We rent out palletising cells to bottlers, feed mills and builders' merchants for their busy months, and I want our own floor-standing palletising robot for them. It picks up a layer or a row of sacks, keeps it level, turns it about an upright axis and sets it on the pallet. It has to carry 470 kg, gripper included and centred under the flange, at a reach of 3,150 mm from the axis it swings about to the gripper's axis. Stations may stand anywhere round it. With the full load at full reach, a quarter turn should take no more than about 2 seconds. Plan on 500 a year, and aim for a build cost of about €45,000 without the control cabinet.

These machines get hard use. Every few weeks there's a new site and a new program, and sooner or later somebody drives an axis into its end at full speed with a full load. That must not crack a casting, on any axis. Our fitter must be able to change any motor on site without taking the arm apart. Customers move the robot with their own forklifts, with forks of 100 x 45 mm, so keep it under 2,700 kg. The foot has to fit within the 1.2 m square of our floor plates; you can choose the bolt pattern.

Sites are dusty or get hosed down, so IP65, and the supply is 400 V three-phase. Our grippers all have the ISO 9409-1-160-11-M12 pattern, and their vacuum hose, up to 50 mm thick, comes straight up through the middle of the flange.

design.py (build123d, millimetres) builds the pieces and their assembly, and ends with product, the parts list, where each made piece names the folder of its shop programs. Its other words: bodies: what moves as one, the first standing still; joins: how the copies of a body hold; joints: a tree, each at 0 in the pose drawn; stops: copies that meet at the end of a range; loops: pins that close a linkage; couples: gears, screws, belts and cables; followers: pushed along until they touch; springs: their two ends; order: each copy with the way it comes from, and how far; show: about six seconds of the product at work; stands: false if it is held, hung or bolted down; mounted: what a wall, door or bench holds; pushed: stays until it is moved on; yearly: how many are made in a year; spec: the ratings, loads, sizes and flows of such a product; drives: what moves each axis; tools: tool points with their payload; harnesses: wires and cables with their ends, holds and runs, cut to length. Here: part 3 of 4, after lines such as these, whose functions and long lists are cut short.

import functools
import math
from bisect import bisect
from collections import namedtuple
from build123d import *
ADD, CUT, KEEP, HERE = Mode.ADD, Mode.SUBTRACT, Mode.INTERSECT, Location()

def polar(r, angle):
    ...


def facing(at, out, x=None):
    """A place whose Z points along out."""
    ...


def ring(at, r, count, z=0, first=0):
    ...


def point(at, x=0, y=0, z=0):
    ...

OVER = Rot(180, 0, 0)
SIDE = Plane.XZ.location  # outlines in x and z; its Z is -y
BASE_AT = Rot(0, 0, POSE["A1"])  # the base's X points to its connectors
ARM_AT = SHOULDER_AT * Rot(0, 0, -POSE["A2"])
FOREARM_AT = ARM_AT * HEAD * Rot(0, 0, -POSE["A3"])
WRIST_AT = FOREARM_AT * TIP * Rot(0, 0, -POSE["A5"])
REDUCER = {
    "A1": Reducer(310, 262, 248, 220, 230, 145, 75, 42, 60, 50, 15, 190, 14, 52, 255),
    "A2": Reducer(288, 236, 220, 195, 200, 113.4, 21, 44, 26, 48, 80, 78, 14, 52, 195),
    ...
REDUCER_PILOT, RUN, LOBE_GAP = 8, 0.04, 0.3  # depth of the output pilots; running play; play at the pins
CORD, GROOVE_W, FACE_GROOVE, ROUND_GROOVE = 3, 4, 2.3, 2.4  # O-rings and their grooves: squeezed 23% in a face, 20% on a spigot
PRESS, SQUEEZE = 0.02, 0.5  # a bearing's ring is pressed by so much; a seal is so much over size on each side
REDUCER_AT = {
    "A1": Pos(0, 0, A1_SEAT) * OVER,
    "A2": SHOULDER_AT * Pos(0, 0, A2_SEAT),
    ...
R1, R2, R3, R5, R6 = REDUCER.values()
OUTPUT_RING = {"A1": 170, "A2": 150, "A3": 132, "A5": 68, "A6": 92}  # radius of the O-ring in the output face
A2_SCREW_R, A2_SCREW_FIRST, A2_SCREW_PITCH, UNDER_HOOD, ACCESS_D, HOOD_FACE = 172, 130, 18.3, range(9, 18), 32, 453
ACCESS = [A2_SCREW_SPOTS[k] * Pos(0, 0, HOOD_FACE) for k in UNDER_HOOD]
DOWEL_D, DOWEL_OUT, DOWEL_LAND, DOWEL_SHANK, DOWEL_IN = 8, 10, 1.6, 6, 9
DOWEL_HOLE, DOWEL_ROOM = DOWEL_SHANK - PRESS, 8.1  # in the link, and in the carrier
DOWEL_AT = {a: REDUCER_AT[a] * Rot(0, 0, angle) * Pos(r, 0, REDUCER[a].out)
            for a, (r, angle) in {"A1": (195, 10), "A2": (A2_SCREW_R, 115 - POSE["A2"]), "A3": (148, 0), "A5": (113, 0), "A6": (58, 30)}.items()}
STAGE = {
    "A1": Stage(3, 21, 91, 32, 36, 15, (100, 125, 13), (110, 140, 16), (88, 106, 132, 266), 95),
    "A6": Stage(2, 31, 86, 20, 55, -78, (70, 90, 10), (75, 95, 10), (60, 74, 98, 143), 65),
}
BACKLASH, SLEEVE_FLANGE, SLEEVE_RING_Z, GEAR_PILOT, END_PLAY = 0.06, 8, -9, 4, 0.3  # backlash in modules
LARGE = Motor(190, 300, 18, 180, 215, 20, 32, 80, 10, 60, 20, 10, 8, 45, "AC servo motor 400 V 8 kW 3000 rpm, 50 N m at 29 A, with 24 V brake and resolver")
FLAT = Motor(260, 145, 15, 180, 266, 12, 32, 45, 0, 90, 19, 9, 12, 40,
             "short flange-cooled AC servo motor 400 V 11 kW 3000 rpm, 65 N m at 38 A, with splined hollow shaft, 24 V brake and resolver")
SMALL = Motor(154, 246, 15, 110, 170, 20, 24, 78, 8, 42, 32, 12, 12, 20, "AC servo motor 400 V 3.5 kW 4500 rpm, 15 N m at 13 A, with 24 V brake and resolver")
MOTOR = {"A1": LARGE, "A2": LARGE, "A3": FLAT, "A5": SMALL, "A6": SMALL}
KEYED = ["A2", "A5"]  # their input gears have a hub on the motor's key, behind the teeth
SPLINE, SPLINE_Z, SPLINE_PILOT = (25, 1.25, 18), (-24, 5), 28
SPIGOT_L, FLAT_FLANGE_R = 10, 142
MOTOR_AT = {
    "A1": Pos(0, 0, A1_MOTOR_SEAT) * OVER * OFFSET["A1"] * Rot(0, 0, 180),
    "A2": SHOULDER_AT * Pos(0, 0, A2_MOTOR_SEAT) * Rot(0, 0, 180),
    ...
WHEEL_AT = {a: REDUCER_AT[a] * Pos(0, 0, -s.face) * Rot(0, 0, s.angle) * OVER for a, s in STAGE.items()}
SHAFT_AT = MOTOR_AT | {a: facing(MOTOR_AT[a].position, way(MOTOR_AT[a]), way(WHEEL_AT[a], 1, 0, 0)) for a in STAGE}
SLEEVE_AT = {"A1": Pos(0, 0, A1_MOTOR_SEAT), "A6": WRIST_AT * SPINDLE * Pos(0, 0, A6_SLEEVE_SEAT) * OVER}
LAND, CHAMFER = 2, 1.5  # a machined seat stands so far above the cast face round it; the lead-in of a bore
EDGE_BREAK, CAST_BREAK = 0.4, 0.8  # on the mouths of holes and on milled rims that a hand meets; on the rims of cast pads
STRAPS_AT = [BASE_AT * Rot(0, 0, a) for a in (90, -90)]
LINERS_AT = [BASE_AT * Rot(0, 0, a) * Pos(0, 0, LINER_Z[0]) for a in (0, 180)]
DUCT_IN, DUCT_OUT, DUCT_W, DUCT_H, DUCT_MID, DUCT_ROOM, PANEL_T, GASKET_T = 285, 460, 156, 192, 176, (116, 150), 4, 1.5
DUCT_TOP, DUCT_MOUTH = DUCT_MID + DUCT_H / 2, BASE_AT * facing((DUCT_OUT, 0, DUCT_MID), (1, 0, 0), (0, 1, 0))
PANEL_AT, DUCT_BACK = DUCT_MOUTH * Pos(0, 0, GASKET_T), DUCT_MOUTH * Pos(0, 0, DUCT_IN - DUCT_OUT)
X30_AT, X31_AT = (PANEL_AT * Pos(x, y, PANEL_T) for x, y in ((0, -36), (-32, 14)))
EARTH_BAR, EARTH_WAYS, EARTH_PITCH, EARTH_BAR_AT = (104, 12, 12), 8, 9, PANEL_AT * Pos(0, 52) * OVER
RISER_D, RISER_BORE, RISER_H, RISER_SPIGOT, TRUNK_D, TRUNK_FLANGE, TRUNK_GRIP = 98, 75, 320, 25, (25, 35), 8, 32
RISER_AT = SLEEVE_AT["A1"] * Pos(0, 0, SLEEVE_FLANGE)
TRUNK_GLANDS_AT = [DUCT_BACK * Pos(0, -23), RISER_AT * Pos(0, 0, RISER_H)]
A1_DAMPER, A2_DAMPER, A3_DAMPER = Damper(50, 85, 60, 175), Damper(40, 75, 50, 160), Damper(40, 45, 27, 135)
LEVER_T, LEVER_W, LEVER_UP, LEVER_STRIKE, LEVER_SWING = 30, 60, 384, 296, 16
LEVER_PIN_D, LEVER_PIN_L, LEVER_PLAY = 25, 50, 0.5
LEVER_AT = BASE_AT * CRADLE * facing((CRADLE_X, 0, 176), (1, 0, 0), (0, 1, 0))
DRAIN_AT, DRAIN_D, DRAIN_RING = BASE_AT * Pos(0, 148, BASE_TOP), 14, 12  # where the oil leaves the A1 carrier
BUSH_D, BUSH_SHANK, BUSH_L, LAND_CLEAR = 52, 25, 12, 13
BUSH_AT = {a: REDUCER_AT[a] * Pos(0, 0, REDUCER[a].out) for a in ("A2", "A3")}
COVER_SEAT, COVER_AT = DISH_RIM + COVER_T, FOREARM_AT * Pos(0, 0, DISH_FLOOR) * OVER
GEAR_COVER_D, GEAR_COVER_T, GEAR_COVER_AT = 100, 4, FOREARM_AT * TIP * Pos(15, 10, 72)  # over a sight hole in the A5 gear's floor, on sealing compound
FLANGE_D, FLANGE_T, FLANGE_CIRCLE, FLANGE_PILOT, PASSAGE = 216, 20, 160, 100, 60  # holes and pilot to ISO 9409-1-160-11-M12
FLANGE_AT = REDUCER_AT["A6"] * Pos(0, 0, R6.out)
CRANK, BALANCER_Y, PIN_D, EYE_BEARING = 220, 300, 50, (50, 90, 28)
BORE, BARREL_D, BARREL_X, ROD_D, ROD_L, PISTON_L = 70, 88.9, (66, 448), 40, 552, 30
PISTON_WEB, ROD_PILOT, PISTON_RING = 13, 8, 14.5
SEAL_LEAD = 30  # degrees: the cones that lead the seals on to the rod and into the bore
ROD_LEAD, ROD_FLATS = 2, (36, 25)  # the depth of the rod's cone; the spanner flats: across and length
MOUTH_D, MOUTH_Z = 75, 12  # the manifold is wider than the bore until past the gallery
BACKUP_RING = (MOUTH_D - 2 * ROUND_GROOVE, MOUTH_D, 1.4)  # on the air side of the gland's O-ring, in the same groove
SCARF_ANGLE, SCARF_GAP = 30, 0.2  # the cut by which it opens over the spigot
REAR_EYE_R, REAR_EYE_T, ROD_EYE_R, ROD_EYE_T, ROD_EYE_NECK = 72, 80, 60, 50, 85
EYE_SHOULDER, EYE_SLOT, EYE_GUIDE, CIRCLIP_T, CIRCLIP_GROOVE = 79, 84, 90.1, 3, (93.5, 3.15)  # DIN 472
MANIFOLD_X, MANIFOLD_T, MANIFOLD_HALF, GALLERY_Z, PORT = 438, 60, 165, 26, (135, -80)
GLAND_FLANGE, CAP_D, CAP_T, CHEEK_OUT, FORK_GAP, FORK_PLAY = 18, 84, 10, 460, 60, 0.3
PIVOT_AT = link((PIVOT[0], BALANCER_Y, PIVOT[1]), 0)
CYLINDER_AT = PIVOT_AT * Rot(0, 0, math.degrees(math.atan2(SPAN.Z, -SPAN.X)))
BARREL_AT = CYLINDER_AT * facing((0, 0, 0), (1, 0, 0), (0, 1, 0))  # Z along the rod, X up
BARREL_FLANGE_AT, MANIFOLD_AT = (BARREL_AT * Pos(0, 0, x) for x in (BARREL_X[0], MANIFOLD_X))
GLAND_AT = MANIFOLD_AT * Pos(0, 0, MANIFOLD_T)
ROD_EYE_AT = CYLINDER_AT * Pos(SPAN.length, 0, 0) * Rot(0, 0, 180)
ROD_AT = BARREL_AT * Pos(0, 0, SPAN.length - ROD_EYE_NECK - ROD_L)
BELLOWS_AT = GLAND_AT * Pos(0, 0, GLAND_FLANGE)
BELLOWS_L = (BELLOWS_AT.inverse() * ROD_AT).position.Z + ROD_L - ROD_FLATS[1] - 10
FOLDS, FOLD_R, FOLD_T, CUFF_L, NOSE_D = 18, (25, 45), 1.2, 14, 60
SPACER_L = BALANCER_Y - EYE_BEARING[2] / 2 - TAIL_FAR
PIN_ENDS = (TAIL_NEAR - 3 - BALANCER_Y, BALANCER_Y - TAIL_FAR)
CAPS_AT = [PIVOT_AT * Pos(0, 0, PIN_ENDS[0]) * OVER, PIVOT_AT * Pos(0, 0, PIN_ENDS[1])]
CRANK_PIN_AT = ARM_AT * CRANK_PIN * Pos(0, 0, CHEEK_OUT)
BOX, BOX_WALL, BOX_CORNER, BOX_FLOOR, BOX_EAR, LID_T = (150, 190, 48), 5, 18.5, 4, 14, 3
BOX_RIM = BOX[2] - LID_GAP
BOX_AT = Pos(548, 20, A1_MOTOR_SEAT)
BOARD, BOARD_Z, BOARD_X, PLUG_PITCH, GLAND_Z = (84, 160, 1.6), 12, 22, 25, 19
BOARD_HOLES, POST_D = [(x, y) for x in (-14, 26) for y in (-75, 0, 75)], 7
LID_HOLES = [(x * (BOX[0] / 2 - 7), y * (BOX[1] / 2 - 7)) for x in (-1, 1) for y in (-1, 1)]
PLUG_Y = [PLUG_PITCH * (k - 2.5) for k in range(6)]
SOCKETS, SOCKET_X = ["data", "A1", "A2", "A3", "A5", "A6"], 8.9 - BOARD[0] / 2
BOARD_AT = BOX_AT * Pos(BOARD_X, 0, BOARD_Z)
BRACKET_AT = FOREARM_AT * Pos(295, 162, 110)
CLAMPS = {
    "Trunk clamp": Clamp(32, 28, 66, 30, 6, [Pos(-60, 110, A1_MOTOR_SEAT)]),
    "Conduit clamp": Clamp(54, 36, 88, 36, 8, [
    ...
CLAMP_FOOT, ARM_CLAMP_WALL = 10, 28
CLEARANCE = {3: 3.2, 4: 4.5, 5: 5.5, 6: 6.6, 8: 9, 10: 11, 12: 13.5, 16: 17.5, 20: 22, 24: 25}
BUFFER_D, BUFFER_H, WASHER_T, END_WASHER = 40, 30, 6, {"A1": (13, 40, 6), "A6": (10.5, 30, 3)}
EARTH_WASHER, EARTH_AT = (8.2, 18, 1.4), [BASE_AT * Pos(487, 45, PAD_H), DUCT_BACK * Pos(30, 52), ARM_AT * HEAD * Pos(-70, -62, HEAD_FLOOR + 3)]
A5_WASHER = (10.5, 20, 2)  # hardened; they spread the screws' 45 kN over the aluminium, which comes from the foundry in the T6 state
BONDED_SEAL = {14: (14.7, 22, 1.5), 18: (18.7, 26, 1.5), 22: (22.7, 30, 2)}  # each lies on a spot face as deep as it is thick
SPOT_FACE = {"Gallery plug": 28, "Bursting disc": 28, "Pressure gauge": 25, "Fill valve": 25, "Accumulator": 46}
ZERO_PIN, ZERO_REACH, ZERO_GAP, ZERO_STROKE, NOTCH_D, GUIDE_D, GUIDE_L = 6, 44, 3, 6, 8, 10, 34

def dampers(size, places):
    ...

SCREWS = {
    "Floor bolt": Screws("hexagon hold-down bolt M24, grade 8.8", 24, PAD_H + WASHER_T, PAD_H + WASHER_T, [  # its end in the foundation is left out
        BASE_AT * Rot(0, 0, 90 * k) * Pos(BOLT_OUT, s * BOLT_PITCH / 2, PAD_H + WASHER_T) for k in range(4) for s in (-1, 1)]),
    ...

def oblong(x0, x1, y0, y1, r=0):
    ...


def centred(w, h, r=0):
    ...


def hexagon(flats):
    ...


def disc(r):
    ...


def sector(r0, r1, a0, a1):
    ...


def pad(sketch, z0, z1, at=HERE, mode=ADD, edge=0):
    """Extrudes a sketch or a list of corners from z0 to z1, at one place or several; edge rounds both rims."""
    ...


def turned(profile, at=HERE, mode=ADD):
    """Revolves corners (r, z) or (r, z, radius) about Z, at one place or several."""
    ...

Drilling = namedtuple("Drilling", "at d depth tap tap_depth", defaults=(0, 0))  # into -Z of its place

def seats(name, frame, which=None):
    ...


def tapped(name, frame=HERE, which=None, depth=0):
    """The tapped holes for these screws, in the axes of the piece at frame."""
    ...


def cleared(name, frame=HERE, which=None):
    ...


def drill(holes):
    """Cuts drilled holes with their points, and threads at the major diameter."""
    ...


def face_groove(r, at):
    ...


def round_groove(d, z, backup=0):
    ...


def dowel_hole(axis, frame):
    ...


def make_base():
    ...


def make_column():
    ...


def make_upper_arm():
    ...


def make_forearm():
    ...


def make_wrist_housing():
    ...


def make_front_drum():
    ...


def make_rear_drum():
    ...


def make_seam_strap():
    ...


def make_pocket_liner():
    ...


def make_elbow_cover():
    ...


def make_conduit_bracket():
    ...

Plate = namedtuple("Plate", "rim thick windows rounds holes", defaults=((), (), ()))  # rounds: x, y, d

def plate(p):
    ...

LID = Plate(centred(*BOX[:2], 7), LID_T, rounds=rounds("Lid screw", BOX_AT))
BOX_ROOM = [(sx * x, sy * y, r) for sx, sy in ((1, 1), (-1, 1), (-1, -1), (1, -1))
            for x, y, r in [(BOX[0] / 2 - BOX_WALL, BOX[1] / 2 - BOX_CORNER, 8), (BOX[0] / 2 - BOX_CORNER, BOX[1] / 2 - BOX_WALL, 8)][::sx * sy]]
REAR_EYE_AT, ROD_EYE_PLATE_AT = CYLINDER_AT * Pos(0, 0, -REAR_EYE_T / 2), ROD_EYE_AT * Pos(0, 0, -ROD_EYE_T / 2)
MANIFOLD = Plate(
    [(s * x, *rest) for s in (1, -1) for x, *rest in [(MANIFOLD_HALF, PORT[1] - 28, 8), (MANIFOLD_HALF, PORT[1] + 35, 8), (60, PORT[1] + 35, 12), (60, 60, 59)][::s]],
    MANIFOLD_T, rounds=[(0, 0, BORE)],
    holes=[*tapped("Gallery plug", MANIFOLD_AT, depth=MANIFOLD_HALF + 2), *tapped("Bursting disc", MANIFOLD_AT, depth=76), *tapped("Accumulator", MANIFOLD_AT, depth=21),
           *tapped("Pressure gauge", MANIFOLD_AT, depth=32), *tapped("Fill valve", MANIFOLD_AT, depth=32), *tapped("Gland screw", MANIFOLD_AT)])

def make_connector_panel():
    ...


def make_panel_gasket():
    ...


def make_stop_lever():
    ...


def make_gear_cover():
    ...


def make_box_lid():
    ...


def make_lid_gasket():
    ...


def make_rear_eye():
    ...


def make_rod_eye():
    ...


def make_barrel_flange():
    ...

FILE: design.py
def make_manifold():
    with BuildPart() as manifold:
        add(plate(MANIFOLD))
        faces = manifold.faces().filter_by(Plane.XY).sort_by(Axis.Z)
        chamfer([e for f in (faces[0], faces[-1]) for e in f.outer_wire().edges()], EDGE_BREAK)
        pad(disc(BARREL_D / 2 + 0.1), -1, BARREL_X[1] - MANIFOLD_X, mode=CUT)
        r, run = MOUTH_D / 2, 1 / math.tan(math.radians(SEAL_LEAD))
        turned([(0, MOUTH_Z), (BORE / 2, MOUTH_Z), (r, MOUTH_Z + (r - BORE / 2) * run), (r, MANIFOLD_T - CHAMFER * run), (r + CHAMFER, MANIFOLD_T), (0, MANIFOLD_T)], mode=CUT)
        for name, d in SPOT_FACE.items():
            pad(disc(d / 2), -SCREWS[name].grip, 1, seats(name, MANIFOLD_AT), CUT)
    return manifold.part


def resolver_box_holes():
    return tapped("Lid screw", BOX_AT) + [h._replace(depth=7.5, tap_depth=6) for h in tapped("Board screw", BOX_AT)] + tapped("Cable gland", BOX_AT) + cleared("Box screw", BOX_AT)


def make_resolver_box():
    with BuildPart() as box:
        pad(LID.rim, 0, BOX_RIM)
        pad(disc(POST_D / 2), BOX_RIM, BOX[2], [Pos(x, y) for x, y in LID_HOLES])
        pad(centred(BOX[0], BOX[1] + 2 * BOX_EAR, 7), 0, BOX_FLOOR)
        pad(BOX_ROOM, BOX_FLOOR, BOX[2] + 1, mode=CUT)
        pad(disc(POST_D / 2), BOX_FLOOR, BOARD_Z, [Pos(BOARD_X + x, y) for x, y in BOARD_HOLES])
        drill(resolver_box_holes())
    return box.part


def make_resolver_board():
    pegs = [(SOCKET_X - 4.32, y + off, 3) for name, y in zip(SOCKETS, PLUG_Y) for off in ([0] if name == "data" else [-2.35, 2.35])]  # Micro-Fit 3.0 sockets
    return plate(Plate(centred(*BOARD[:2]), BOARD[2], rounds=[(x, y, CLEARANCE[3]) for x, y in BOARD_HOLES] + pegs))


# ================================================================ turned pieces: the outside and the bore as (r, z), z rising
Round = namedtuple("Round", "outside inside holes", defaults=((), ()))


def steps(*runs, lead=0.5):
    """A stepped contour from (diameter, z from, z to), with a lead-in chamfer at both ends; lead is negative in a bore."""
    points = [p for d, a, b in runs for p in ((d / 2, a), (d / 2, b))]
    (r0, z0), (r1, z1) = points[0], points[-1]
    return [(r0 - lead, z0), (r0, z0 + abs(lead)), *points[1:-1], (r1, z1 - abs(lead)), (r1 - lead, z1)]


def eased(points, k):
    """A contour with the edge at one of its corners broken."""
    corner = Vector(points[k])
    ends = [corner + (Vector(p) - corner).normalized() * EDGE_BREAK for p in (points[k - 1], points[k + 1])]
    return [*points[:k], *((p.X, p.Y) for p in ends), *points[k + 1:]]


def lathed(r):
    with BuildPart() as piece:
        turned([*r.outside, *(r.inside or [(0, r.outside[0][1]), (0, r.outside[-1][1])])[::-1]])
        drill(r.holes)
    return piece.part


def sleeve(axis):
    s = STAGE[axis]
    bore, collar, flange, length = s.sleeve
    shoulder = (SLEEVE_AT[axis].inverse() * WHEEL_AT[axis]).position.Z + s.width + END_PLAY
    track, seat, seat_end = s.track / 2, s.bearing[0] / 2 - 0.015, shoulder - s.bearing[2] - 2  # the bearing slides on to its short seat
    return Round([(track - 1, -length), (track, 3 - length), (track, seat_end - 7), (seat, seat_end), (seat, shoulder), *steps((collar - 0.04, shoulder, 0), (flange, 0, SLEEVE_FLANGE))],
                 steps((bore, -length, SLEEVE_FLANGE), lead=-1), cleared(f"{axis} sleeve screw", SLEEVE_AT[axis]))


def wheel_blank(axis):
    s = STAGE[axis]
    d, outside, width = s.bearing
    return Round(steps((s.module * (s.wheel + 2), 0, s.width)), steps(((d + 3 * outside) // 4, 0, s.width - width), (outside - PRESS, s.width - width, s.width), lead=-0.5),
                 cleared(f"{axis} gear screw", WHEEL_AT[axis]))


def pinion_blank(axis):
    s, m = STAGE[axis], MOTOR[axis]
    teeth = m.reach - s.width - 2
    return Round(steps((m.shaft + 18, m.collar, teeth), (s.module * (s.pinion + 2), teeth, m.reach + 1)), steps((m.shaft, m.collar, m.reach + 1), lead=-0.5))


def toothed(module, teeth):
    """The outline of involute teeth of 20 degrees, with a tooth on +X."""
    pitch = module * teeth / 2
    base, root, tip = pitch * math.cos(math.radians(20)), pitch - 1.25 * module, pitch + module

    def half(r):
        rolled = math.acos(min(base / r, 1))
        return math.degrees((math.pi / 2 - BACKLASH) / teeth + math.tan(math.radians(20)) - math.radians(20) - math.tan(rolled) + rolled)

    start, edges = max(base, root), []
    for a in (360 * k / teeth for k in range(teeth)):
        edges += [Edge.make_three_point_arc(*(polar(r, a + s * half(r)) for r in (start, pitch, tip))) for s in (-1, 1)]
        edges += [Edge.make_line(polar(root, a + s * half(root)), polar(start, a + s * half(root))) for s in (-1, 1) if base > root]
        edges += [Edge.make_line(polar(tip, a - half(tip)), polar(tip, a + half(tip))), Edge.make_line(polar(root, a + half(root)), polar(root, a + 360 / teeth - half(root)))]
    return Face(Wire.combine(edges, 1e-6)[0])


def key_top(m):
    """From the shaft's axis to the top of its DIN 6885 key."""
    return m.shaft / 2 + (3 if m.key > 6 else 2.5)


def centre_gear(axis):
    s, blank = STAGE[axis], wheel_blank(axis)
    with BuildPart() as gear:
        pad(toothed(s.module, s.wheel), 0, s.width)
        turned([(0, 0), *blank.inside, (0, s.width)], mode=CUT)
        drill(blank.holes)
    return gear.part


def pinion(axis):
    s, m, blank = STAGE[axis], MOTOR[axis], pinion_blank(axis)
    teeth = blank.outside[2][1]
    with BuildPart() as gear:
        pad(toothed(s.module, s.pinion), teeth, m.reach + 1)
        turned([(0, m.collar), *blank.outside[:3], (0, teeth)])
        turned([(0, m.collar), *blank.inside, (0, m.reach + 1)], mode=CUT)
        pad(oblong(0, key_top(m) + 0.3, -m.key / 2, m.key / 2), 0, m.reach + 2, mode=CUT)
    return gear.part


ROD_SEAL, WIPER, PISTON_SEAL = (40, 50, 8), (40, 48, 4), (60, BORE, 7)  # bore, outside, width
ROD_SEAL_Z, WIPER_Z, GLAND_RING_Z, PISTON_SEAL_Z, SEAL_PLAY = -12, 25, -12, -PISTON_L + 5, 0.4
FLANGE_HOLES = ring(Pos(0, 0, FLANGE_T), FLANGE_CIRCLE / 2, 12)
TOOL_FLANGE = Round(
    eased(steps((2 * R6.bore - 0.04, -3, 0), (FLANGE_D, 0, FLANGE_T), lead=1), 3),
    eased(steps((PASSAGE, -3, FLANGE_T - 8), (FLANGE_PILOT, FLANGE_T - 8, FLANGE_T), lead=-1), 2),
    [Drilling(FLANGE_HOLES[0], 12, FLANGE_T + 1), *(Drilling(at, 10.3, FLANGE_T + 6, 12, FLANGE_T + 4) for at in FLANGE_HOLES[1:]), *cleared("A6 output screw", FLANGE_AT),
     dowel_hole("A6", FLANGE_AT)])
FLANGE_COUNTERBORE = 18
FLANGE_MOUTHS = {12: FLANGE_HOLES, FLANGE_COUNTERBORE: [Pos(at.position.X, at.position.Y, FLANGE_T) for at in seats("A6 output screw", FLANGE_AT)]}
ZERO_LINE = (2.5, 0.3, 7)  # in the flange's rim: the cutter's diameter, depth and length
PISTON = Round(steps((BORE - 0.08, -PISTON_L, ROD_PILOT), lead=1),
               steps((26, -PISTON_L, -PISTON_WEB), (17.5, -PISTON_WEB, 0), (ROD_D + 0.06, 0, ROD_PILOT), lead=-0.5))
GLAND = Round(steps((MOUTH_D - 0.05, -22, 0), (116, 0, GLAND_FLANGE), (NOSE_D, GLAND_FLANGE, 32), lead=1), steps((ROD_D + 0.06, -22, 32), lead=-1), cleared("Gland screw", GLAND_AT))
CRANK_PIN_ROUND = Round(steps((PIN_D - 0.02, 222 - CHEEK_OUT, 0), (98, 0, CAP_T), lead=1), holes=cleared("Crank pin screw", CRANK_PIN_AT))
PIVOT_CAP = Round(steps((CAP_D, 0, CAP_T), lead=1.5), steps((17.5, 0, CAP_T), lead=-0.5))
# The spacers bear on the inner rings of the eye bearings alone
SPACER_D, EYE_SPACER_L = 59, (ROD_EYE_T - EYE_BEARING[2]) / 2
PIVOT_SPACER = Round(steps((SPACER_D, 0, 6), (EYE_SHOULDER - 0.6, 6, SPACER_L)), steps((PIN_D + 0.06, 0, SPACER_L), lead=-0.5))
EYE_SPACER = Round(steps((SPACER_D, 0, EYE_SPACER_L)), steps((PIN_D + 0.06, 0, EYE_SPACER_L), lead=-0.5))
CENTRING_BUSH = Round(steps((BUSH_D - 0.04, -BUSH_L, LAND), (BUSH_SHANK + 0.03, LAND, BUSH_L + 2), lead=1), steps((14, -BUSH_L, BUSH_L + 2), lead=-0.5))  # the oil passes it
RISER = Round(steps((STAGE["A1"].sleeve[0] - 0.08, -RISER_SPIGOT, 0), (RISER_D, 0, RISER_H), lead=1), steps((RISER_BORE, -RISER_SPIGOT, RISER_H), lead=-1),
              tapped("Trunk gland screw", RISER_AT, range(4, 8)))
CARTRIDGE_FLATS, CARTRIDGE_HEAD, CARTRIDGE_TOP, PROBE_THREAD = 19, 8, 20, 14
CARTRIDGE_RELIEFS = [(9.4, -16, -12), (9.4, -4, 0), (11.6, CARTRIDGE_HEAD, CARTRIDGE_HEAD + 3.5)]  # diameter, from, to

CARTRIDGE = Round(steps((GUIDE_D - 0.03, -GUIDE_L, -12), (12, -12, 0), (21, 0, CARTRIDGE_HEAD), (PROBE_THREAD, CARTRIDGE_HEAD, CARTRIDGE_TOP), lead=0.8),
                  holes=[Drilling(Pos(0, 0, CARTRIDGE_TOP), d, depth) for d, depth in ((ZERO_PIN, CARTRIDGE_TOP + GUIDE_L + 1), (8, CARTRIDGE_TOP - CARTRIDGE_HEAD))])
CLIP, CLIP_GROOVE = (4, 9, 0.7), 0.9  # DIN 6799
CLIP_Z = (-GUIDE_L - CLIP[2], CARTRIDGE_TOP + ZERO_STROKE)
GAUGE_PIN = Round([(0.4, ZERO_GAP - ZERO_REACH), (ZERO_PIN / 2 - 0.02, ZERO_GAP - ZERO_REACH + 2.6), *steps((ZERO_PIN - 0.04, 0, CLIP_Z[1] + 3))[2:]])
GAUGE_SPRING = {"wire": 0.6, "outer": 7.6, "active_coils": 10, "free_length": 24, "fitted_length": CLIP_Z[1] - CARTRIDGE_HEAD}


def cable_sleeve(axis):
    with BuildPart() as tube:
        add(lathed(sleeve(axis)))
        round_groove(STAGE[axis].sleeve[1], SLEEVE_RING_Z)
    return tube.part


def make_a1_sleeve():
    return cable_sleeve("A1")


def make_a6_sleeve():
    return cable_sleeve("A6")


def make_a1_centre_gear():
    return centre_gear("A1")


def make_a6_centre_gear():
    return centre_gear("A6")


def make_a1_pinion():
    return pinion("A1")


def make_a6_pinion():
    return pinion("A6")


def make_tool_flange():
    with BuildPart() as flange:
        add(lathed(TOOL_FLANGE))
        pad(disc(FLANGE_COUNTERBORE / 2), 0, FLANGE_T, seats("A6 output screw", FLANGE_AT), CUT)
        for d, mouths in FLANGE_MOUTHS.items():
            turned([(0, -d / 2 - EDGE_BREAK), (d / 2 + EDGE_BREAK + 1, 1), (0, 1)], mouths, CUT)
        cutter, depth, length = ZERO_LINE
        pad(disc(cutter / 2), FLANGE_T - length, FLANGE_T, Pos((FLANGE_D + cutter) / 2 - depth, 0), CUT)
    return flange.part


def make_piston():
    with BuildPart() as piston:
        add(lathed(PISTON))
        turned(oblong(PISTON_SEAL[0] / 2, BORE, PISTON_SEAL_Z, PISTON_SEAL_Z + PISTON_SEAL[2] + SEAL_PLAY), mode=CUT)
        face_groove(PISTON_RING, HERE)
    return piston.part


def make_gland():
    with BuildPart() as gland:
        add(lathed(GLAND))
        for (_, outside, width), z in ((ROD_SEAL, ROD_SEAL_Z), (WIPER, WIPER_Z)):
            turned(oblong(0, outside / 2, z, z + width + SEAL_PLAY), mode=CUT)
        round_groove(MOUTH_D, GLAND_RING_Z, BACKUP_RING[2])
    return gland.part


def make_crank_pin():
    return lathed(CRANK_PIN_ROUND)


def make_pivot_cap():
    return lathed(PIVOT_CAP)


def make_pivot_spacer():
    return lathed(PIVOT_SPACER)


def make_eye_spacer():
    return lathed(EYE_SPACER)


def make_centring_bush():
    return lathed(CENTRING_BUSH)


def make_cable_riser():
    return lathed(RISER)


def make_zeroing_cartridge():
    with BuildPart() as cartridge:
        add(lathed(CARTRIDGE))
        for d, z0, z1 in CARTRIDGE_RELIEFS:
            turned(oblong(d / 2, PROBE_THREAD / 2 + 1, z0, z1), mode=CUT)
        pad(hexagon(CARTRIDGE_FLATS), -GUIDE_L, CARTRIDGE_TOP, mode=KEEP)
    return cartridge.part


def make_gauge_pin():
    with BuildPart() as pin:
        add(lathed(GAUGE_PIN))
        turned(oblong(CLIP[0] / 2, ZERO_PIN, -CLIP_GROOVE / 2, CLIP_GROOVE / 2), [Pos(0, 0, z + CLIP[2] / 2) for z in CLIP_Z], CUT)
    return pin.part


def make_gauge_spring():
    s = GAUGE_SPRING
    with BuildPart() as spring:
        turned(oblong(s["outer"] / 2 - s["wire"], s["outer"] / 2, 0, s["fitted_length"]))
    return spring.part


# The gland goes on from the piston's end, over the lead-in, so that its seals never meet the flats.
PISTON_ROD = Round([(ROD_D / 2 - ROD_LEAD, 0), (ROD_D / 2, ROD_LEAD / math.tan(math.radians(SEAL_LEAD))), (ROD_D / 2, ROD_L - 1), (ROD_D / 2 - 0.4, ROD_L)],
                   holes=[*tapped("Piston screw", ROD_AT), *tapped("Rod stud", ROD_AT)])
PIVOT_PIN = Round(steps((PIN_D - 0.04, PIN_ENDS[0] + 0.5, PIN_ENDS[1] - 0.5), lead=0.3), holes=tapped("Cap screw", PIVOT_AT))


def make_piston_rod():
    across, length = ROD_FLATS
    with BuildPart() as rod:
        add(lathed(PISTON_ROD))
        pad(oblong(across / 2, ROD_D, -ROD_D, ROD_D), ROD_L - length, ROD_L, [HERE, Rot(0, 0, 180)], CUT)
    return rod.part


def make_pivot_pin():
    return lathed(PIVOT_PIN)


def make_barrel():
    return lathed(Round([(BARREL_D / 2, z) for z in BARREL_X], [(BORE / 2, z) for z in BARREL_X]))


# ================================================================ bought parts
def spun(*profiles):
    with BuildPart() as piece:
        for profile in profiles:
            turned(profile)
    return piece.part


def stepped(*runs):
    return lathed(Round(steps(*runs)))


def washer(bore, outside, thick):
    return spun(oblong(bore / 2, outside / 2, 0, thick))


def o_ring(r):
    """Its round cord is drawn with eight sides."""
    return spun([(r + u, v) for u, v in (polar(0.54 * CORD, 22.5 + 45 * k) for k in range(8))])


def face_ring(r, at):
    return at * Pos(0, 0, CORD / 2 - FACE_GROOVE) * o_ring(r)


def round_ring(d, at):
    return at * o_ring(d / 2 - 1)


def backup_ring():
    with BuildPart() as backup:
        add(washer(*BACKUP_RING))
        pad(oblong(0, MOUTH_D, -5, 5), 0, SCARF_GAP, Rot(SCARF_ANGLE, 0, 0), CUT)
    return backup.part


@functools.cache
def fastener(kind, d, length):
    head = {3: 5.5, 4: 7, 5: 8.5, 6: 10, 8: 13, 10: 16}.get(d, 1.5 * d) / 2
    shank = [(0, -length), (d / 2 - 0.6, -length), (d / 2, 0.6 - length), (d / 2, 0)]
    with BuildPart() as screw:
        if kind == "ISO4762":
            turned([*shank, (head, 0), (head, 0.9 * d), (head - 0.1 * d, d), (0, d)])
            pad(hexagon({3: 2.5, 4: 3, 5: 4, 6: 5, 20: 17}.get(d, d - 2)), 0.45 * d, d + 1, mode=CUT)
        elif "hexagon" in kind:
            turned([*shank, (18, 0), (20.7, 2), (20.7, 13), (18, 15), (0, 15)])
            pad(hexagon(36), -length, 15, mode=KEEP)
        elif kind == "ISO7380":
            rim, key = {4: (3.8, 2.5), 5: (4.75, 3), 6: (5.25, 4)}[d]
            turned([*shank, (rim, 0), (rim, 0.1 * d), (0.6 * d, 0.55 * d, 0.4 * d), (0, 0.55 * d)])
            pad(hexagon(key), 0.2 * d, d, mode=CUT)
        elif kind == "ISO4026":
            turned([*shank, (0, 0)])
            pad(hexagon(d / 2), -0.4 * d, 1, mode=CUT)
        elif "shoulder" in kind:
            r = LEVER_PIN_D / 2 - 0.03
            turned([*shank, (r, 0), (r, LEVER_PIN_L), (18, LEVER_PIN_L), (18, LEVER_PIN_L + 16), (0, LEVER_PIN_L + 16)])
            pad(hexagon(12), LEVER_PIN_L + 6, LEVER_PIN_L + 17, mode=CUT)
        elif "DIN908" in kind:
            turned([*shank, (11.5, 0), (11.5, 5), (0, 5)])
            pad(hexagon(8), -3, 6, mode=CUT)
        elif "buffer" in kind:
            turned([*shank, (BUFFER_D / 2, 0), (BUFFER_D / 2, BUFFER_H, 4), (0, BUFFER_H)])
        elif "damper" in kind:
            r, top = next((size.d / 2, size.length) for size in (A1_DAMPER, A2_DAMPER, A3_DAMPER) if dampers(size, []).kind == kind)
            turned([*shank, (r, 0), (r, top - 3), (r - 3, top), (0, top)])
            pad(oblong(r - 2, r + 1, -r, r), 0, 12, [HERE, Rot(0, 0, 180)], CUT)
        elif "bursting" in kind:
            turned([*shank, (12, 0), (12, 2), (10, 2), (10, 18), (0, 18)])
            pad(hexagon(24), 1, 11)
            pad(disc(4), 4, 18, mode=CUT)
        elif "accumulator" in kind:
            turned([(6, -length), *shank[1:], (22, 0), (22, 26), (86, 52, 42), (86, 186), (87.2, 189), (87.2, 195), (86, 198), (86, 332, 42), (21, 358), (21, 380), (15, 386), (0, 386), (0, 352), (79, 312), (79, 72), (22, 36), (6, 36)])
        elif "gauge" in kind:
            turned([*shank, (9, 0), (9, 14), (31.5, 14), (31.5, 42, 2), (28, 42), (28, 39), (0, 39)])
            pad(hexagon(22), 0, 8)
            pad([(-4, -2), (22, 0), (-4, 2)], 39, 40, Rot(0, 0, 40))
        elif "coupling" in kind:
            turned([*shank, (8, 0), (8, 22), (11, 22), (11, 42, 2), (0, 42)])
            pad(hexagon(22), 0, 10)
        elif "breather" in kind:
            turned([*shank, (7, 0), (7, 8, 1), (0, 8)])
            pad(hexagon(17), 0, 4)
            pad(disc(4), -length, 6, mode=CUT)
        elif "gland" in kind:
            turned([*shank, (8, 0), (8, 20, 3), (0, 20)])
            pad(hexagon(17), 0, 4)
            pad(disc(3.4), -length, 20, mode=CUT)
        else:
            turned([*shank, (0, 0)])
    return screw.part


def fitted(name):
    s = SCREWS[name]
    return [at * fastener(s.kind, s.d, s.length) for at in s.seats]


def under(size, *names):
    """The washers or sealing rings under these screwed-in parts."""
    return [at * Pos(0, 0, -size[2]) * washer(*size) for name in names for at in SCREWS[name].seats]


def diamond_pin():
    r, shank, land = DOWEL_D / 2 - 0.005, DOWEL_SHANK / 2, DOWEL_LAND / 2
    waist = land + r * math.tan(math.radians(30))
    with BuildPart() as pin:
        turned([(0, -DOWEL_OUT), (r - 1, -DOWEL_OUT), (r, 4 - DOWEL_OUT), (r, 0), (0, 0)])
        pad([(waist, 0), (land, r), (-land, r), (-waist, 0), (-land, -r), (land, -r)], -DOWEL_OUT, 0, mode=KEEP)
        turned([(0, 0), (shank, 0), (shank, DOWEL_IN - 1.2), (shank - 0.5, DOWEL_IN), (0, DOWEL_IN)])
    return pin.part


def access_plug():
    r = ACCESS_D / 2 + 0.2
    return spun([(0, 0), (r, 0), (r, -10), (r - 1, -12), (r - 4, -12), (r - 4, -4), (0, -4)])


def e_clip():
    with BuildPart() as clip:
        add(washer(*CLIP))
        pad(oblong(0, CLIP[1], -1.6, 1.6), 0, CLIP[2], mode=CUT)
    return clip.part


def circlip():
    r = CIRCLIP_GROOVE[0] / 2
    with BuildPart() as clip:
        pad(disc(r), 0, CIRCLIP_T)
        pad(disc(r - 6), 0, CIRCLIP_T, Pos(1.5, 0), CUT)
        pad(sector(r - 8.6, r - 1, -18, 18), 0, CIRCLIP_T)
        pad(oblong(0, r, -5.5, 5.5), 0, CIRCLIP_T, mode=CUT)
        pad(disc(1.75), 0, CIRCLIP_T, [Pos(*polar(r - 5, a)) for a in (-13, 13)], CUT)
    return clip.part


def cartridge_cap():
    r, top = PROBE_THREAD / 2, CLIP_Z[1] + 6
    return spun([(r, CARTRIDGE_HEAD), (r + 2, CARTRIDGE_HEAD), (r + 2, top, 2), (0, top), (0, top - 2), (r - 1, top - 2), (r - 1, CARTRIDGE_TOP + 3), (r, CARTRIDGE_TOP + 3)])


def race(size, outer):
    """One ring of a rolling bearing (bore, outside, width); the rolling elements are drawn as one with the inner ring."""
    r0, r1, width = size[0] / 2, size[1] / 2, size[2]
    mid, ball = (r0 + r1) / 2, 0.28 * min(r1 - r0, width)
    with BuildPart() as bearing:
        turned(oblong(mid + 0.6 * ball, r1, 0, width) if outer else oblong(r0, mid - 0.6 * ball, 0, width))
        turned([(mid + u, width / 2 + v) for v, u in hexagon(2 * (ball + RUN * outer))], mode=CUT if outer else ADD)
    return bearing.part


# ---------------------------------------------------------------- two-stage cycloidal reducers
def levels(r):
    """Along a reducer: its input end, the carrier's back plate, the first disc, the second disc, the front plate."""
    return [round(f * (r.spigot + r.out)) - r.spigot for f in (0, 0.13, 0.29, 0.43, 0.57)]


def cycloid(r):
    """The pins' circle, their radius and the eccentricity."""
    circle = r.race - 0.03 * r.body
    return circle, 1.5 * circle / r.pins, 0.6 * circle / r.pins


def main_bearing_width(r):
    return levels(r)[2] - levels(r)[1] - 1


def seal_level(r):
    return r.out - r.lip - 7


def case_ring(r):
    return r.body + 4


def abutments(size):
    """The radii of the shoulders that touch a bearing's inner ring alone, and its outer ring alone."""
    return (4 * size[0] + size[1]) / 10, (size[0] + 4 * size[1]) / 10


def pin_ring(r):
    """The case's bore, with its pins half sunk in it."""
    circle, pin, _ = cycloid(r)
    half, step, edges = 2 * math.degrees(math.asin(pin / circle / 2)), 360 / r.pins, []
    for a in (step * k for k in range(r.pins)):
        edges += [Edge.make_three_point_arc(polar(circle, a - half), polar(circle - pin, a), polar(circle, a + half)), Edge.make_line(polar(circle, a + half), polar(circle, a + step - half))]
    return Face(Wire.combine(edges, 1e-6)[0])


def reducer_case(axis):
    r = REDUCER[axis]
    (z0, _, z2, _, z4), top = levels(r), r.out - r.lip - 1
    with BuildPart() as case:
        turned([(r.race, z0), (r.body - 1.03, z0), (r.body - 0.03, z0 + 1), (r.body - 0.03, 0), (r.rim, 0), (r.rim, r.flange - 1), (r.rim - 1, r.flange), (r.body, r.flange),
                (r.body, top), (r.race, top), (r.race, z4 + 1), (0, z4 + 1), (0, z2 - 1), (r.race, z2 - 1)])
        pad(pin_ring(r), z2 - 2, z4 + 2, mode=CUT)
        face_groove(case_ring(r), OVER)
        if axis == "A6":  # the index for the flange's zero line
            pad(oblong(r.body - 1, r.body + 8, -0.5, 0.5), r.flange - 0.5, r.flange + 1, mode=CUT)
        drill(cleared(f"{axis} case screw", REDUCER_AT[axis]))
    return case.part


def reducer_carrier(axis):
    r = REDUCER[axis]
    (_, z1, z2, _, z4), e = levels(r), cycloid(r)[2]
    with BuildPart() as carrier:
        turned([(r.bore, z4), (r.seat, z4), (r.seat, r.out - r.lip), (r.hub - 0.03, r.out - r.lip), (r.hub - 0.03, r.out - 1), (r.hub - 1.03, r.out), (r.bore, r.out)])
        pad(disc(r.eye - e - 1), z2, z4, ring(HERE, r.orbit, 3, first=60))
        turned(oblong(r.bore, r.seat, z1, z2))
        pad(disc(0.6 * r.eye + RUN), z1 - 1, z4 + z2 - z1 + 0.2, ring(HERE, r.orbit, 3), CUT)
        face_groove(OUTPUT_RING[axis], Pos(0, 0, r.out))
        drill(tapped(f"{axis} output screw", REDUCER_AT[axis]))
        pad(disc(DOWEL_ROOM / 2), -DOWEL_OUT - 0.3, 1, REDUCER_AT[axis].inverse() * DOWEL_AT[axis], CUT)  # its floor keeps the pin in the link
        if axis in STAGE:  # the seat of the input gear's bearing
            foot = STAGE[axis].foot
            pad(disc((foot[1] - PRESS) / 2), z1, z1 + foot[2], mode=CUT)
            pad(disc(abutments(foot)[1]), z1, z2, mode=CUT)
        if axis == "A1":  # the way to the drain plug
            drain = REDUCER_AT[axis].inverse() * DRAIN_AT * OVER
            pad(disc(DRAIN_D / 2), z4 - 1 - r.out, 1, drain, CUT)
            face_groove(DRAIN_RING, drain)
    return carrier.part


def cycloid_disc(r):
    (_, _, z2, z3, _), (circle, pin, e) = levels(r), cycloid(r)
    lobes = []
    for k in range(8 * (r.pins - 1) + 1):
        t = 45 * k / (r.pins - 1)
        normal = (Vector(*polar(circle, t)) - Vector(*polar(e * r.pins, t * r.pins))).normalized()
        lobes.append(Vector(*polar(circle, t)) - Vector(*polar(e, t * r.pins)) - normal * (pin + LOBE_GAP))
    with BuildPart() as wheel:
        pad(Face(Wire([Edge.make_three_point_arc(*lobes[k:k + 3]) for k in range(0, len(lobes) - 1, 2)])), 0.1, z3 - z2 - 1.1)
        pad(disc(r.eye), 0, z3 - z2, ring(HERE, r.orbit, 6), CUT)
        pad(disc(r.bore + e), 0, z3 - z2, mode=CUT)
    return wheel.part


def crankshaft(r):
    """With its spur gear, drawn to the pitch circle, and the needle cages on its two eccentrics."""
    (z0, z1, z2, z3, z4), e = levels(r), cycloid(r)[2]
    with BuildPart() as crank:
        pad(disc(r.orbit - r.sun - 0.2), z0 + 1, z1 - 0.2)
        pad(disc(0.6 * r.eye), z0 + 1, z4 + z2 - z1)
        pad(disc(r.eye - RUN), z2 + 0.1, z3 - 0.1, Pos(e, 0))
        pad(disc(r.eye - RUN), z3 - 0.1, z4 - 0.1, Pos(-e, 0))
    return crank.part


def input_gear_holes(axis):
    if axis in STAGE:
        return [h._replace(depth=h.tap_depth + 1) for h in tapped(f"{axis} gear screw", REDUCER_AT[axis])]
    if axis in KEYED:
        return [h._replace(at=h.at * Pos(0, 0, 3), depth=11, tap_depth=10) for h in tapped("Input gear screw", REDUCER_AT[axis], [KEYED.index(axis)])]
    return cleared(f"{axis} pinion screw", REDUCER_AT[axis])


def spline(hub):
    """The outline of the A3 spline on the shaft or in the hub; its involute flanks are drawn straight."""
    d, module, teeth = SPLINE
    middle, radii = (d - 1.1 * module) / 2, [d / 2 - (depth - 0.1 * hub) * module for depth in (1.1, 0.1)]

    def half(r):
        return 90 / teeth + math.degrees(((middle - r) * math.tan(math.radians(30)) + hub * RUN / 4) / r)

    return [polar(r, 360 * k / teeth + s * half(r)) for k in range(teeth) for s in (-1, 1) for r in radii[::-s]]


def input_gear(axis):
    r, m = REDUCER[axis], MOTOR[axis]
    (z0, z1, *_), shaft = levels(r), REDUCER_AT[axis].inverse() * SHAFT_AT[axis]
    with BuildPart() as gear:
        if axis in STAGE:
            s = STAGE[axis]
            bore, pilot, flange = s.track / 2 + 2, wheel_blank(axis).inside[1][0] - 0.02, s.bearing[1] / 2 + 22
            shoulder, seat, end = abutments(s.foot)[0], (s.foot[0] + PRESS) / 2, z1 + s.foot[2]
            turned([(bore, -s.face - GEAR_PILOT), (pilot, -s.face - GEAR_PILOT), (pilot, -s.face), (flange, -s.face), (flange, z0), (r.sun - 0.2, z0),
                    (r.sun - 0.2, z1 - 1), (shoulder, z1 - 1), (shoulder, z1), (seat, z1), (seat, end), (bore, end)])
        elif axis in KEYED:
            ends = [point(shaft, z=z).Z for z in (m.collar, m.reach + 5)]
            pad(disc(r.sun - 0.2), min(z0 + 1, *ends), max(z1, *ends))
            pad(disc(key_top(m) + 6), *sorted(min(z, z0) if axis == "A2" else z for z in ends))
            pad(disc(m.shaft / 2), 0, m.reach + 1, shaft, CUT)
            pad(oblong(0, key_top(m) + 0.3, -m.key / 2, m.key / 2), 0, m.reach - 4, shaft, CUT)
        else:
            pad(disc(r.sun - 0.2), m.collar, m.reach, shaft)
            turned([(0, SPLINE_Z[1]), *steps((SPLINE_PILOT - 0.02, SPLINE_Z[1], m.collar + 1)), (0, m.collar + 1)], shaft)
            pad(spline(False), *SPLINE_Z, shaft)
        drill(input_gear_holes(axis))
    return gear.part


def main_bearing(r):
    width, mid, ball = main_bearing_width(r), (r.seat + r.race) / 2, 0.36 * min(r.race - r.seat, main_bearing_width(r))
    return spun(oblong(r.seat + RUN, mid - 0.7 * ball, 0, width), [(mid + u, width / 2 + v) for u, v in hexagon(1.9 * ball)], oblong(mid + 0.7 * ball, r.race, 0, width))


def lip_seal(shaft, bore, width=6):
    r0, r1 = shaft - SQUEEZE, bore + SQUEEZE
    return spun([(r0, 0), (r0 + 2, 0), (r0 + 2, width - 2), (r1 - 2, width - 2), (r1 - 2, 0), (r1, 0), (r1, width), (r0, width)])


def discs(axis):
    r, at = REDUCER[axis], REDUCER_AT[axis]
    wheel = cycloid_disc(r)
    return [at * Rot(0, 0, turn) * Pos(cycloid(r)[2], 0, z) * wheel for turn, z in zip((0, 180), levels(r)[2:])]


def cranks(axis):
    crank = crankshaft(REDUCER[axis])
    return [at * crank for at in ring(REDUCER_AT[axis], REDUCER[axis].orbit, 3)]


def main_bearings(axis):
    z, bearing = levels(REDUCER[axis]), main_bearing(REDUCER[axis])
    return [REDUCER_AT[axis] * Pos(0, 0, level) * bearing for level in (z[1], z[4] + 1)]


def output_seal(axis):
    r = REDUCER[axis]
    return REDUCER_AT[axis] * Pos(0, 0, seal_level(r)) * lip_seal(r.seat, r.race)


def sleeve_seal(axis):
    """Its lips open upward, into the oil."""
    s = STAGE[axis]
    return SLEEVE_AT[axis] * Pos(0, 0, 11 - s.sleeve[3]) * OVER * lip_seal(s.track / 2, REDUCER[axis].bore)


def case_o_ring(axis):
    return face_ring(case_ring(REDUCER[axis]), REDUCER_AT[axis] * OVER)


def output_o_ring(axis):
    return face_ring(OUTPUT_RING[axis], REDUCER_AT[axis] * Pos(0, 0, REDUCER[axis].out))


def motor_o_ring(axis):
    return round_ring(MOTOR[axis].spigot, MOTOR_AT[axis] * Pos(0, 0, SPIGOT_L / 2))


def sleeve_o_ring(axis):
    return round_ring(STAGE[axis].sleeve[1], SLEEVE_AT[axis] * Pos(0, 0, SLEEVE_RING_Z))


def foot_race(axis, outer):
    return REDUCER_AT[axis] * Pos(0, 0, levels(REDUCER[axis])[1]) * race(STAGE[axis].foot, outer)


def gear_race(axis, outer):
    s = STAGE[axis]
    return WHEEL_AT[axis] * Pos(0, 0, s.width - s.bearing[2]) * race(s.bearing, outer)


# ---------------------------------------------------------------- servo motors
def motor_levels(m):
    """From the flange back: the stator's front and rear, the brake's rear, the resolver's rear."""
    return [-m.front, *(-round(f * m.length) for f in (0.62, 0.79, 0.89))]


def journal(m):
    return m.shaft / 2 + 4


def motor_housing(m):
    half, back = m.size / 2, motor_levels(m)[3]
    axis = next(a for a in MOTOR if MOTOR[a] is m)

    def octagon(h, cut):
        return [(sx * x, sy * y, 4) for sx, sy in ((1, 1), (-1, 1), (-1, -1), (1, -1)) for x, y in [(h, h - cut), (h - cut, h)][::sx * sy]]

    with BuildPart() as housing:
        if m is not FLAT:
            pad(octagon(half, 0.2 * half), -m.flange, 0)
            pad(octagon(half - 3, 0.5 * half), 95 - m.length, -m.flange)
            pad(octagon(half, 0.3 * half if m is LARGE else 0.5 * half), 14 - m.length, 105 - m.length)
            pad(octagon(0.82 * half if m is LARGE else half - 2, 0.42 * half if m is LARGE else 0.56 * half), -m.length, 16 - m.length, edge=3)
            pad(disc(0.18 * half), -m.length - 1, -m.flange, ring(HERE, m.circle / 2 + 3, 4, first=45), CUT)
            pad(disc(0.25 * half), -m.length - 15, 5 - m.length, edge=4)
            pad(oblong(half - 1, half + 1, -half, half), 58 - m.length, 60 - m.length, [Rot(0, 0, a) for a in (0, 180, 270)], CUT)  # the seam behind the brake
        else:
            turned([(0, 0), (FLAT_FLANGE_R, 0), (FLAT_FLANGE_R, -m.flange), (half, -m.flange), (half, -m.length, 10), (0, -m.length)])
            pad(disc(8), -m.length, -m.flange, ring(HERE, m.circle / 2, 8, first=22.5), CUT)
        if m is LARGE:  # the screws of the resolver's cover
            heads = [Pos(x, y, 14 - m.length) for x in (-74, 74) for y in (-58, 58)]
            pad(disc(5), -6, 1, heads)
            pad(hexagon(5), -6, -2, heads, CUT)
        if m is SMALL:  # the plug over the brake's release screw
            plug = facing((half, 0, 40 - m.length), (1, 0, 0))
            pad(disc(9), -1, 2, plug)
            pad(hexagon(6), 0, 2, plug, CUT)
        turned([(0, 0), (m.spigot / 2 - 0.02, 0), (m.spigot / 2 - 0.02, SPIGOT_L - 1), (m.spigot / 2 - 1, SPIGOT_L), (0, SPIGOT_L)])
        round_groove(m.spigot, SPIGOT_L / 2)
        turned([(0, SPIGOT_L), (journal(m) + 0.5, SPIGOT_L), (journal(m) + 0.5, -4), (journal(m) + 16, -4), (journal(m) + 16, -16), (half - m.wall, -16), (half - m.wall, back),
                (journal(m) + 16, back), (journal(m) + 16, back - 12), (0, back - 12)], mode=CUT)
        drill(cleared(f"{axis} motor screw", MOTOR_AT[axis]))
    return housing.part


def shaft_thread(m):
    """The tapped hole in the end of a motor's shaft."""
    axis = {LARGE: "A1", FLAT: "A3", SMALL: "A6"}[m]
    return tapped(f"{axis} pinion screw", SHAFT_AT[axis])


def motor_rotor(m):
    front, rear, _, back = motor_levels(m)
    with BuildPart() as rotor:
        turned([(0, back - 11), (journal(m) - RUN, back - 11), (journal(m) - RUN, rear + m.turns), (m.rotor, rear + m.turns), (m.rotor, front - m.turns), (journal(m) + 3, front - m.turns),
                (journal(m) + 3, -16.1), (journal(m) - RUN, -16.1), (journal(m) - RUN, m.collar), (0, m.collar)])
        if m.key:
            turned([(0, m.collar), (m.shaft / 2 - 0.01, m.collar), (m.shaft / 2 - 0.01, m.reach - 1), (m.shaft / 2 - 1, m.reach), (0, m.reach)])
            pad(oblong(0, key_top(m), 0.01 - m.key / 2, m.key / 2 - 0.01), m.collar + 5, m.reach - 5)
        else:
            pad(disc(SPLINE_PILOT / 2), SPLINE_Z[1] - 1, m.collar, mode=CUT)
            pad(spline(True), SPLINE_Z[0] - 1, m.collar, mode=CUT)
        drill(shaft_thread(m))
    return rotor.part


@functools.cache
def motor_part(m, part):
    front, rear, brake, back = motor_levels(m)
    inside, gap = m.size / 2 - m.wall, m.rotor + 1
    return {
        "housing": lambda: motor_housing(m),
        "rotor": lambda: motor_rotor(m),
        "stator": lambda: spun(oblong(gap, inside, rear + m.turns, front - m.turns), oblong(gap + 3, inside - 5, rear + 1, front)),
        "brake": lambda: spun([(journal(m) + 0.5, rear - 2), (inside, rear - 2), (inside, rear - 8), (0.75 * inside, rear - 8), (0.75 * inside, brake), (journal(m) + 0.5, brake)]),
        "resolver": lambda: spun(oblong(journal(m) + 0.5, journal(m) + 22, back, brake - 3)),
        "bearing": lambda: washer(2 * journal(m), 2 * journal(m) + 32, 12),
    }[part]()


def motor_parts(m, part):
    return [(SHAFT_AT if part == "rotor" else MOTOR_AT)[a] * Pos(0, 0, z) * motor_part(m, part) for a in MOTOR if MOTOR[a] is m
            for z in ((-16, motor_levels(m)[3] - 12) if part == "bearing" else (0,))]


@functools.cache
def angled_socket(s):
    """A motor's angled round socket; its foot stands on y = 0 and its mouth looks along +Z."""
    with BuildPart() as socket:
        pad(disc(min(s.d / 2 - 1, 18)), 0, s.up, Rot(-90, 0, 0))
        pad(centred(s.d + 2, s.d + 2, 4), -s.d / 2, s.d / 2 + 2, Pos(0, s.up))
        pad(disc(s.d / 2), 0, s.out, Pos(0, s.up))
    return socket.part


def sockets(m, places, size):
    return [at * angled_socket(size) for a, at in places.items() if MOTOR[a] is m]


def motor_socket():
    with BuildPart() as socket:  # bulkhead housing of size 24 B
        pad(centred(140, 43, 4), 0, 5)
        pad(centred(120, 43, 4), 5, 29)
        pad(centred(106, 34, 3), -PANEL_T - 12, 0)
        pad(centred(112, 35, 2), 12, 30, mode=CUT)
        drill(cleared("Socket screw", X30_AT))
    return socket.part


@functools.cache
def clamp(name):
    """Its two halves and the rubber liner that grips are drawn as one."""
    c = CLAMPS[name]
    wall = c.bore / 2 + 7
    with BuildPart() as holder:
        pad(centred(c.width, c.pitch + 2.5 * c.screw, 5), 0, CLAMP_FOOT)
        pad([(-wall, 0), (wall, 0), (wall, c.height + wall, wall - 1), (-wall, c.height + wall, wall - 1)], -c.width / 2, c.width / 2, Plane.YZ.location)
        pad(disc(c.bore / 2), -c.width, c.width, Plane.YZ.location * Pos(0, c.height), CUT)
        pad(disc(CLEARANCE[c.screw] / 2), -1, CLAMP_FOOT + 1, [Pos(0, s * c.pitch / 2) for s in (-1, 1)], CUT)
        if name == "Conduit clamp":
            drill([h._replace(depth=13) for h in tapped("Arm clamp screw", c.places[2], (0, 1))])
    return holder.part


def trunk_gland(k):
    """Its two halves, the insert that grips, the screens' contact spring and the flange's seal are drawn as one."""
    d = TRUNK_D[k]
    return TRUNK_GLANDS_AT[k] * lathed(Round(steps((RISER_D, 0, TRUNK_FLANGE), (d + 26, TRUNK_FLANGE, TRUNK_GRIP)), steps((d, 0, TRUNK_GRIP), lead=-3),
                                             cleared("Trunk gland screw", TRUNK_GLANDS_AT[0], range(4))))


def earth_bar():
    """Each way takes one wire; its clamping screws are drawn as one with it."""
    length, width, height = EARTH_BAR
    ways = [Pos(EARTH_PITCH * (k - (EARTH_WAYS - 1) / 2), 0) for k in range(EARTH_WAYS)]
    with BuildPart() as bar:
        pad(centred(length, width), 0, height)
        pad(disc(3.5), 0, width / 2 + 4, [at * SIDE * Pos(0, height / 2) for at in ways])
        pad(disc(2.75), 1, height, ways, CUT)
        drill(cleared("Earth bar screw", EARTH_BAR_AT))
    return bar.part


def clamps(name):
    return [at * clamp(name) for at in CLAMPS[name].places]


def bellows():
    """It works between 110 and 425 long, on 690 of folded wall. A band clip holds each cuff; both are drawn as one with it."""
    (r0, r1), t, pitch, end = FOLD_R, FOLD_T, (BELLOWS_L - 2 * CUFF_L) / FOLDS, BELLOWS_L - CUFF_L
    nose, rod, outside, inside = NOSE_D / 2 - 0.3, ROD_D / 2 - 0.3, [], []
    for z in (CUFF_L + pitch * (k + 0.5) for k in range(FOLDS)):
        outside += [(r0 + t, z - pitch / 2 + 0.5), (r1, z - 0.5 - t), (r1, z + 0.5 + t), (r0 + t, z + pitch / 2 - 0.5)]
        inside += [(r0, z - pitch / 2 + 0.5 + t), (r1 - t, z - 0.5), (r1 - t, z + 0.5), (r0, z + pitch / 2 - 0.5 - t)]

    def cuff(r, z):
        return [(r + u, z + v) for u, v in ((2, 0), (2, 2), (3, 2), (3, CUFF_L - 2), (2, CUFF_L - 2), (2, CUFF_L))]

    return spun([(nose, 0), *cuff(nose, 0), *outside[1:], *cuff(rod, end), (rod, BELLOWS_L), (rod, end - t), *inside[:0:-1], (nose, CUFF_L + t)])


if __name__ == "__main__":
    assembly = Compound(children=[
        BASE_AT * make_base(),  # Base-1
        BASE_AT * make_front_drum(),  # Front drum-1
        BASE_AT * make_rear_drum(),  # Rear drum-1
        *[at * make_seam_strap() for at in STRAPS_AT],  # Seam strap
        *[at * make_pocket_liner() for at in LINERS_AT],  # Pocket liner
        PANEL_AT * make_connector_panel(),  # Connector panel-1
        DUCT_MOUTH * make_panel_gasket(),  # Panel gasket-1
        X30_AT * motor_socket(),  # Motor socket-1
        X31_AT * stepped((25, -PANEL_T - 12, 0), (32, 0, 4), (25, 4, 24)),  # Data socket-1
        X31_AT * Pos(0, 0, -PANEL_T - 4) * washer(25, 32, 4),  # Data socket nut-1
        EARTH_BAR_AT * earth_bar(),  # Earth bar-1
        face_ring(DRAIN_RING, DRAIN_AT * OVER),  # Drain O-ring-1
        LEVER_AT * Rot(0, 0, LEVER_SWING) * Pos(0, 0, LEVER_PLAY) * make_stop_lever(),  # Stop lever-1
        HERE * make_column(),  # Column-1
        RISER_AT * make_cable_riser(),  # Cable riser-1
        ARM_AT * make_upper_arm(),  # Upper arm-1

        FOREARM_AT * make_forearm(),  # Forearm-1
        COVER_AT * make_elbow_cover(),  # Elbow cover-1
        GEAR_COVER_AT * make_gear_cover(),  # Gear cover-1
        BRACKET_AT * make_conduit_bracket(),  # Conduit bracket-1
        WRIST_AT * make_wrist_housing(),  # Wrist housing-1
        FLANGE_AT * make_tool_flange(),  # Tool flange-1
        PIVOT_AT * make_pivot_pin(),  # Pivot pin-1
        REAR_EYE_AT * make_rear_eye(),  # Rear eye-1
        BARREL_AT * make_barrel(),  # Barrel-1
        BARREL_FLANGE_AT * make_barrel_flange(),  # Barrel flange-1
        MANIFOLD_AT * make_manifold(),  # Manifold-1
        GLAND_AT * make_gland(),  # Gland-1
        GLAND_AT * Pos(0, 0, ROD_SEAL_Z) * lip_seal(ROD_SEAL[0] / 2, ROD_SEAL[1] / 2, ROD_SEAL[2]),  # Rod seal-1
        GLAND_AT * Pos(0, 0, WIPER_Z + WIPER[2]) * OVER * lip_seal(WIPER[0] / 2, WIPER[1] / 2, WIPER[2]),  # Rod wiper-1
        round_ring(MOUTH_D, GLAND_AT * Pos(0, 0, GLAND_RING_Z)),  # Gland O-ring-1
        GLAND_AT * Pos(0, 0, GLAND_RING_Z + GROOVE_W / 2) * backup_ring(),  # Gland back-up ring-1
        face_ring(PISTON_RING, ROD_AT),  # Piston O-ring-1
        BELLOWS_AT * bellows(),  # Bellows-1
        ROD_AT * make_piston_rod(),  # Piston rod-1
        ROD_AT * make_piston(),  # Piston-1
        ROD_AT * Pos(0, 0, PISTON_SEAL_Z + PISTON_SEAL[2]) * OVER * lip_seal(PISTON_SEAL[0] / 2, BORE / 2, PISTON_SEAL[2]),  # Piston seal-1
        ROD_EYE_PLATE_AT * make_rod_eye(),  # Rod eye-1
        CRANK_PIN_AT * make_crank_pin(),  # Crank pin-1
        BOX_AT * make_resolver_box(),  # Resolver box-1
        BOARD_AT * make_resolver_board(),  # Resolver board-1
        BOX_AT * Pos(0, 0, BOX_RIM) * make_lid_gasket(),  # Lid gasket-1
        BOX_AT * Pos(0, 0, BOX[2]) * make_box_lid(),  # Box lid-1
        *under(EARTH_WASHER, "Earth screw"),  # Earth washer
        *[at * make_pivot_cap() for at in CAPS_AT],  # Pivot cap
        *[at * make_centring_bush() for at in BUSH_AT.values()],  # Centring bush
        *[PIVOT_AT * side * Pos(0, 0, EYE_BEARING[2] / 2) * make_pivot_spacer() for side in (OVER, HERE)],  # Pivot spacer
        *[ROD_EYE_AT * side * Pos(0, 0, EYE_BEARING[2] / 2) * make_eye_spacer() for side in (OVER, HERE)],  # Eye spacer
        *under(BONDED_SEAL[14], "Pressure gauge", "Fill valve"),  # Gauge and valve seal
        *under(BONDED_SEAL[18], "Gallery plug", "Bursting disc"),  # Gallery seal
        *under(BONDED_SEAL[22], "Accumulator"),  # Accumulator seal
        *under(A5_WASHER, "A5 output screw"),  # A5 output washer
        *[at * diamond_pin() for at in DOWEL_AT.values()],  # Dowel
        *[ARM_AT * at * access_plug() for at in ACCESS],  # Access plug
        *[at * Pos(0, 0, -EYE_BEARING[2] / 2) * race(EYE_BEARING, False) for at in (CYLINDER_AT, ROD_EYE_AT)],  # Eye bearing inner ring
        *[at * Pos(0, 0, -EYE_BEARING[2] / 2) * race(EYE_BEARING, True) for at in (CYLINDER_AT, ROD_EYE_AT)],  # Eye bearing outer ring
        *[at * Pos(0, 0, EYE_BEARING[2] / 2) * circlip() for at in (CYLINDER_AT, ROD_EYE_AT)],  # Eye circlip
        REDUCER_AT["A1"] * reducer_case("A1"),  # A1 reducer case-1
        REDUCER_AT["A1"] * reducer_carrier("A1"),  # A1 reducer carrier-1
        REDUCER_AT["A1"] * input_gear("A1"),  # A1 input gear-1
        *discs("A1"),  # A1 cycloid disc
        *cranks("A1"),  # A1 crankshaft
        *main_bearings("A1"),  # A1 main bearing
        output_seal("A1"),  # A1 output seal-1
        case_o_ring("A1"),  # A1 case O-ring-1
        output_o_ring("A1"),  # A1 output O-ring-1
        motor_o_ring("A1"),  # A1 motor O-ring-1
        sleeve_o_ring("A1"),  # A1 sleeve O-ring-1
        sleeve_seal("A1"),  # A1 sleeve seal-1
        SLEEVE_AT["A1"] * make_a1_sleeve(),  # A1 sleeve-1
        WHEEL_AT["A1"] * make_a1_centre_gear(),  # A1 centre gear-1
        SHAFT_AT["A1"] * make_a1_pinion(),  # A1 pinion-1
        SHAFT_AT["A1"] * Pos(0, 0, LARGE.reach + 1) * washer(*END_WASHER["A1"]),  # A1 end washer-1
        *fitted("A1 pinion screw"),  # A1 pinion screw
        gear_race("A1", False),  # A1 gear bearing inner ring-1
        gear_race("A1", True),  # A1 gear bearing outer ring-1
        foot_race("A1", False),  # A1 input bearing inner ring-1
        foot_race("A1", True),  # A1 input bearing outer ring-1
        REDUCER_AT["A2"] * reducer_case("A2"),  # A2 reducer case-1
        REDUCER_AT["A2"] * reducer_carrier("A2"),  # A2 reducer carrier-1
        REDUCER_AT["A2"] * input_gear("A2"),  # A2 input gear-1
        *discs("A2"),  # A2 cycloid disc
        *cranks("A2"),  # A2 crankshaft
        *main_bearings("A2"),  # A2 main bearing
        output_seal("A2"),  # A2 output seal-1
        case_o_ring("A2"),  # A2 case O-ring-1
        output_o_ring("A2"),  # A2 output O-ring-1
        motor_o_ring("A2"),  # A2 motor O-ring-1
        REDUCER_AT["A3"] * reducer_case("A3"),  # A3 reducer case-1
        REDUCER_AT["A3"] * reducer_carrier("A3"),  # A3 reducer carrier-1
        REDUCER_AT["A3"] * input_gear("A3"),  # A3 input gear-1
        *discs("A3"),  # A3 cycloid disc
        *cranks("A3"),  # A3 crankshaft
        *main_bearings("A3"),  # A3 main bearing
        output_seal("A3"),  # A3 output seal-1
        case_o_ring("A3"),  # A3 case O-ring-1
        output_o_ring("A3"),  # A3 output O-ring-1
        motor_o_ring("A3"),  # A3 motor O-ring-1
        REDUCER_AT["A5"] * reducer_case("A5"),  # A5 reducer case-1
        REDUCER_AT["A5"] * reducer_carrier("A5"),  # A5 reducer carrier-1
        REDUCER_AT["A5"] * input_gear("A5"),  # A5 input gear-1
        *discs("A5"),  # A5 cycloid disc
        *cranks("A5"),  # A5 crankshaft
        *main_bearings("A5"),  # A5 main bearing
        output_seal("A5"),  # A5 output seal-1
        case_o_ring("A5"),  # A5 case O-ring-1
        output_o_ring("A5"),  # A5 output O-ring-1
        motor_o_ring("A5"),  # A5 motor O-ring-1
        REDUCER_AT["A6"] * reducer_case("A6"),  # A6 reducer case-1
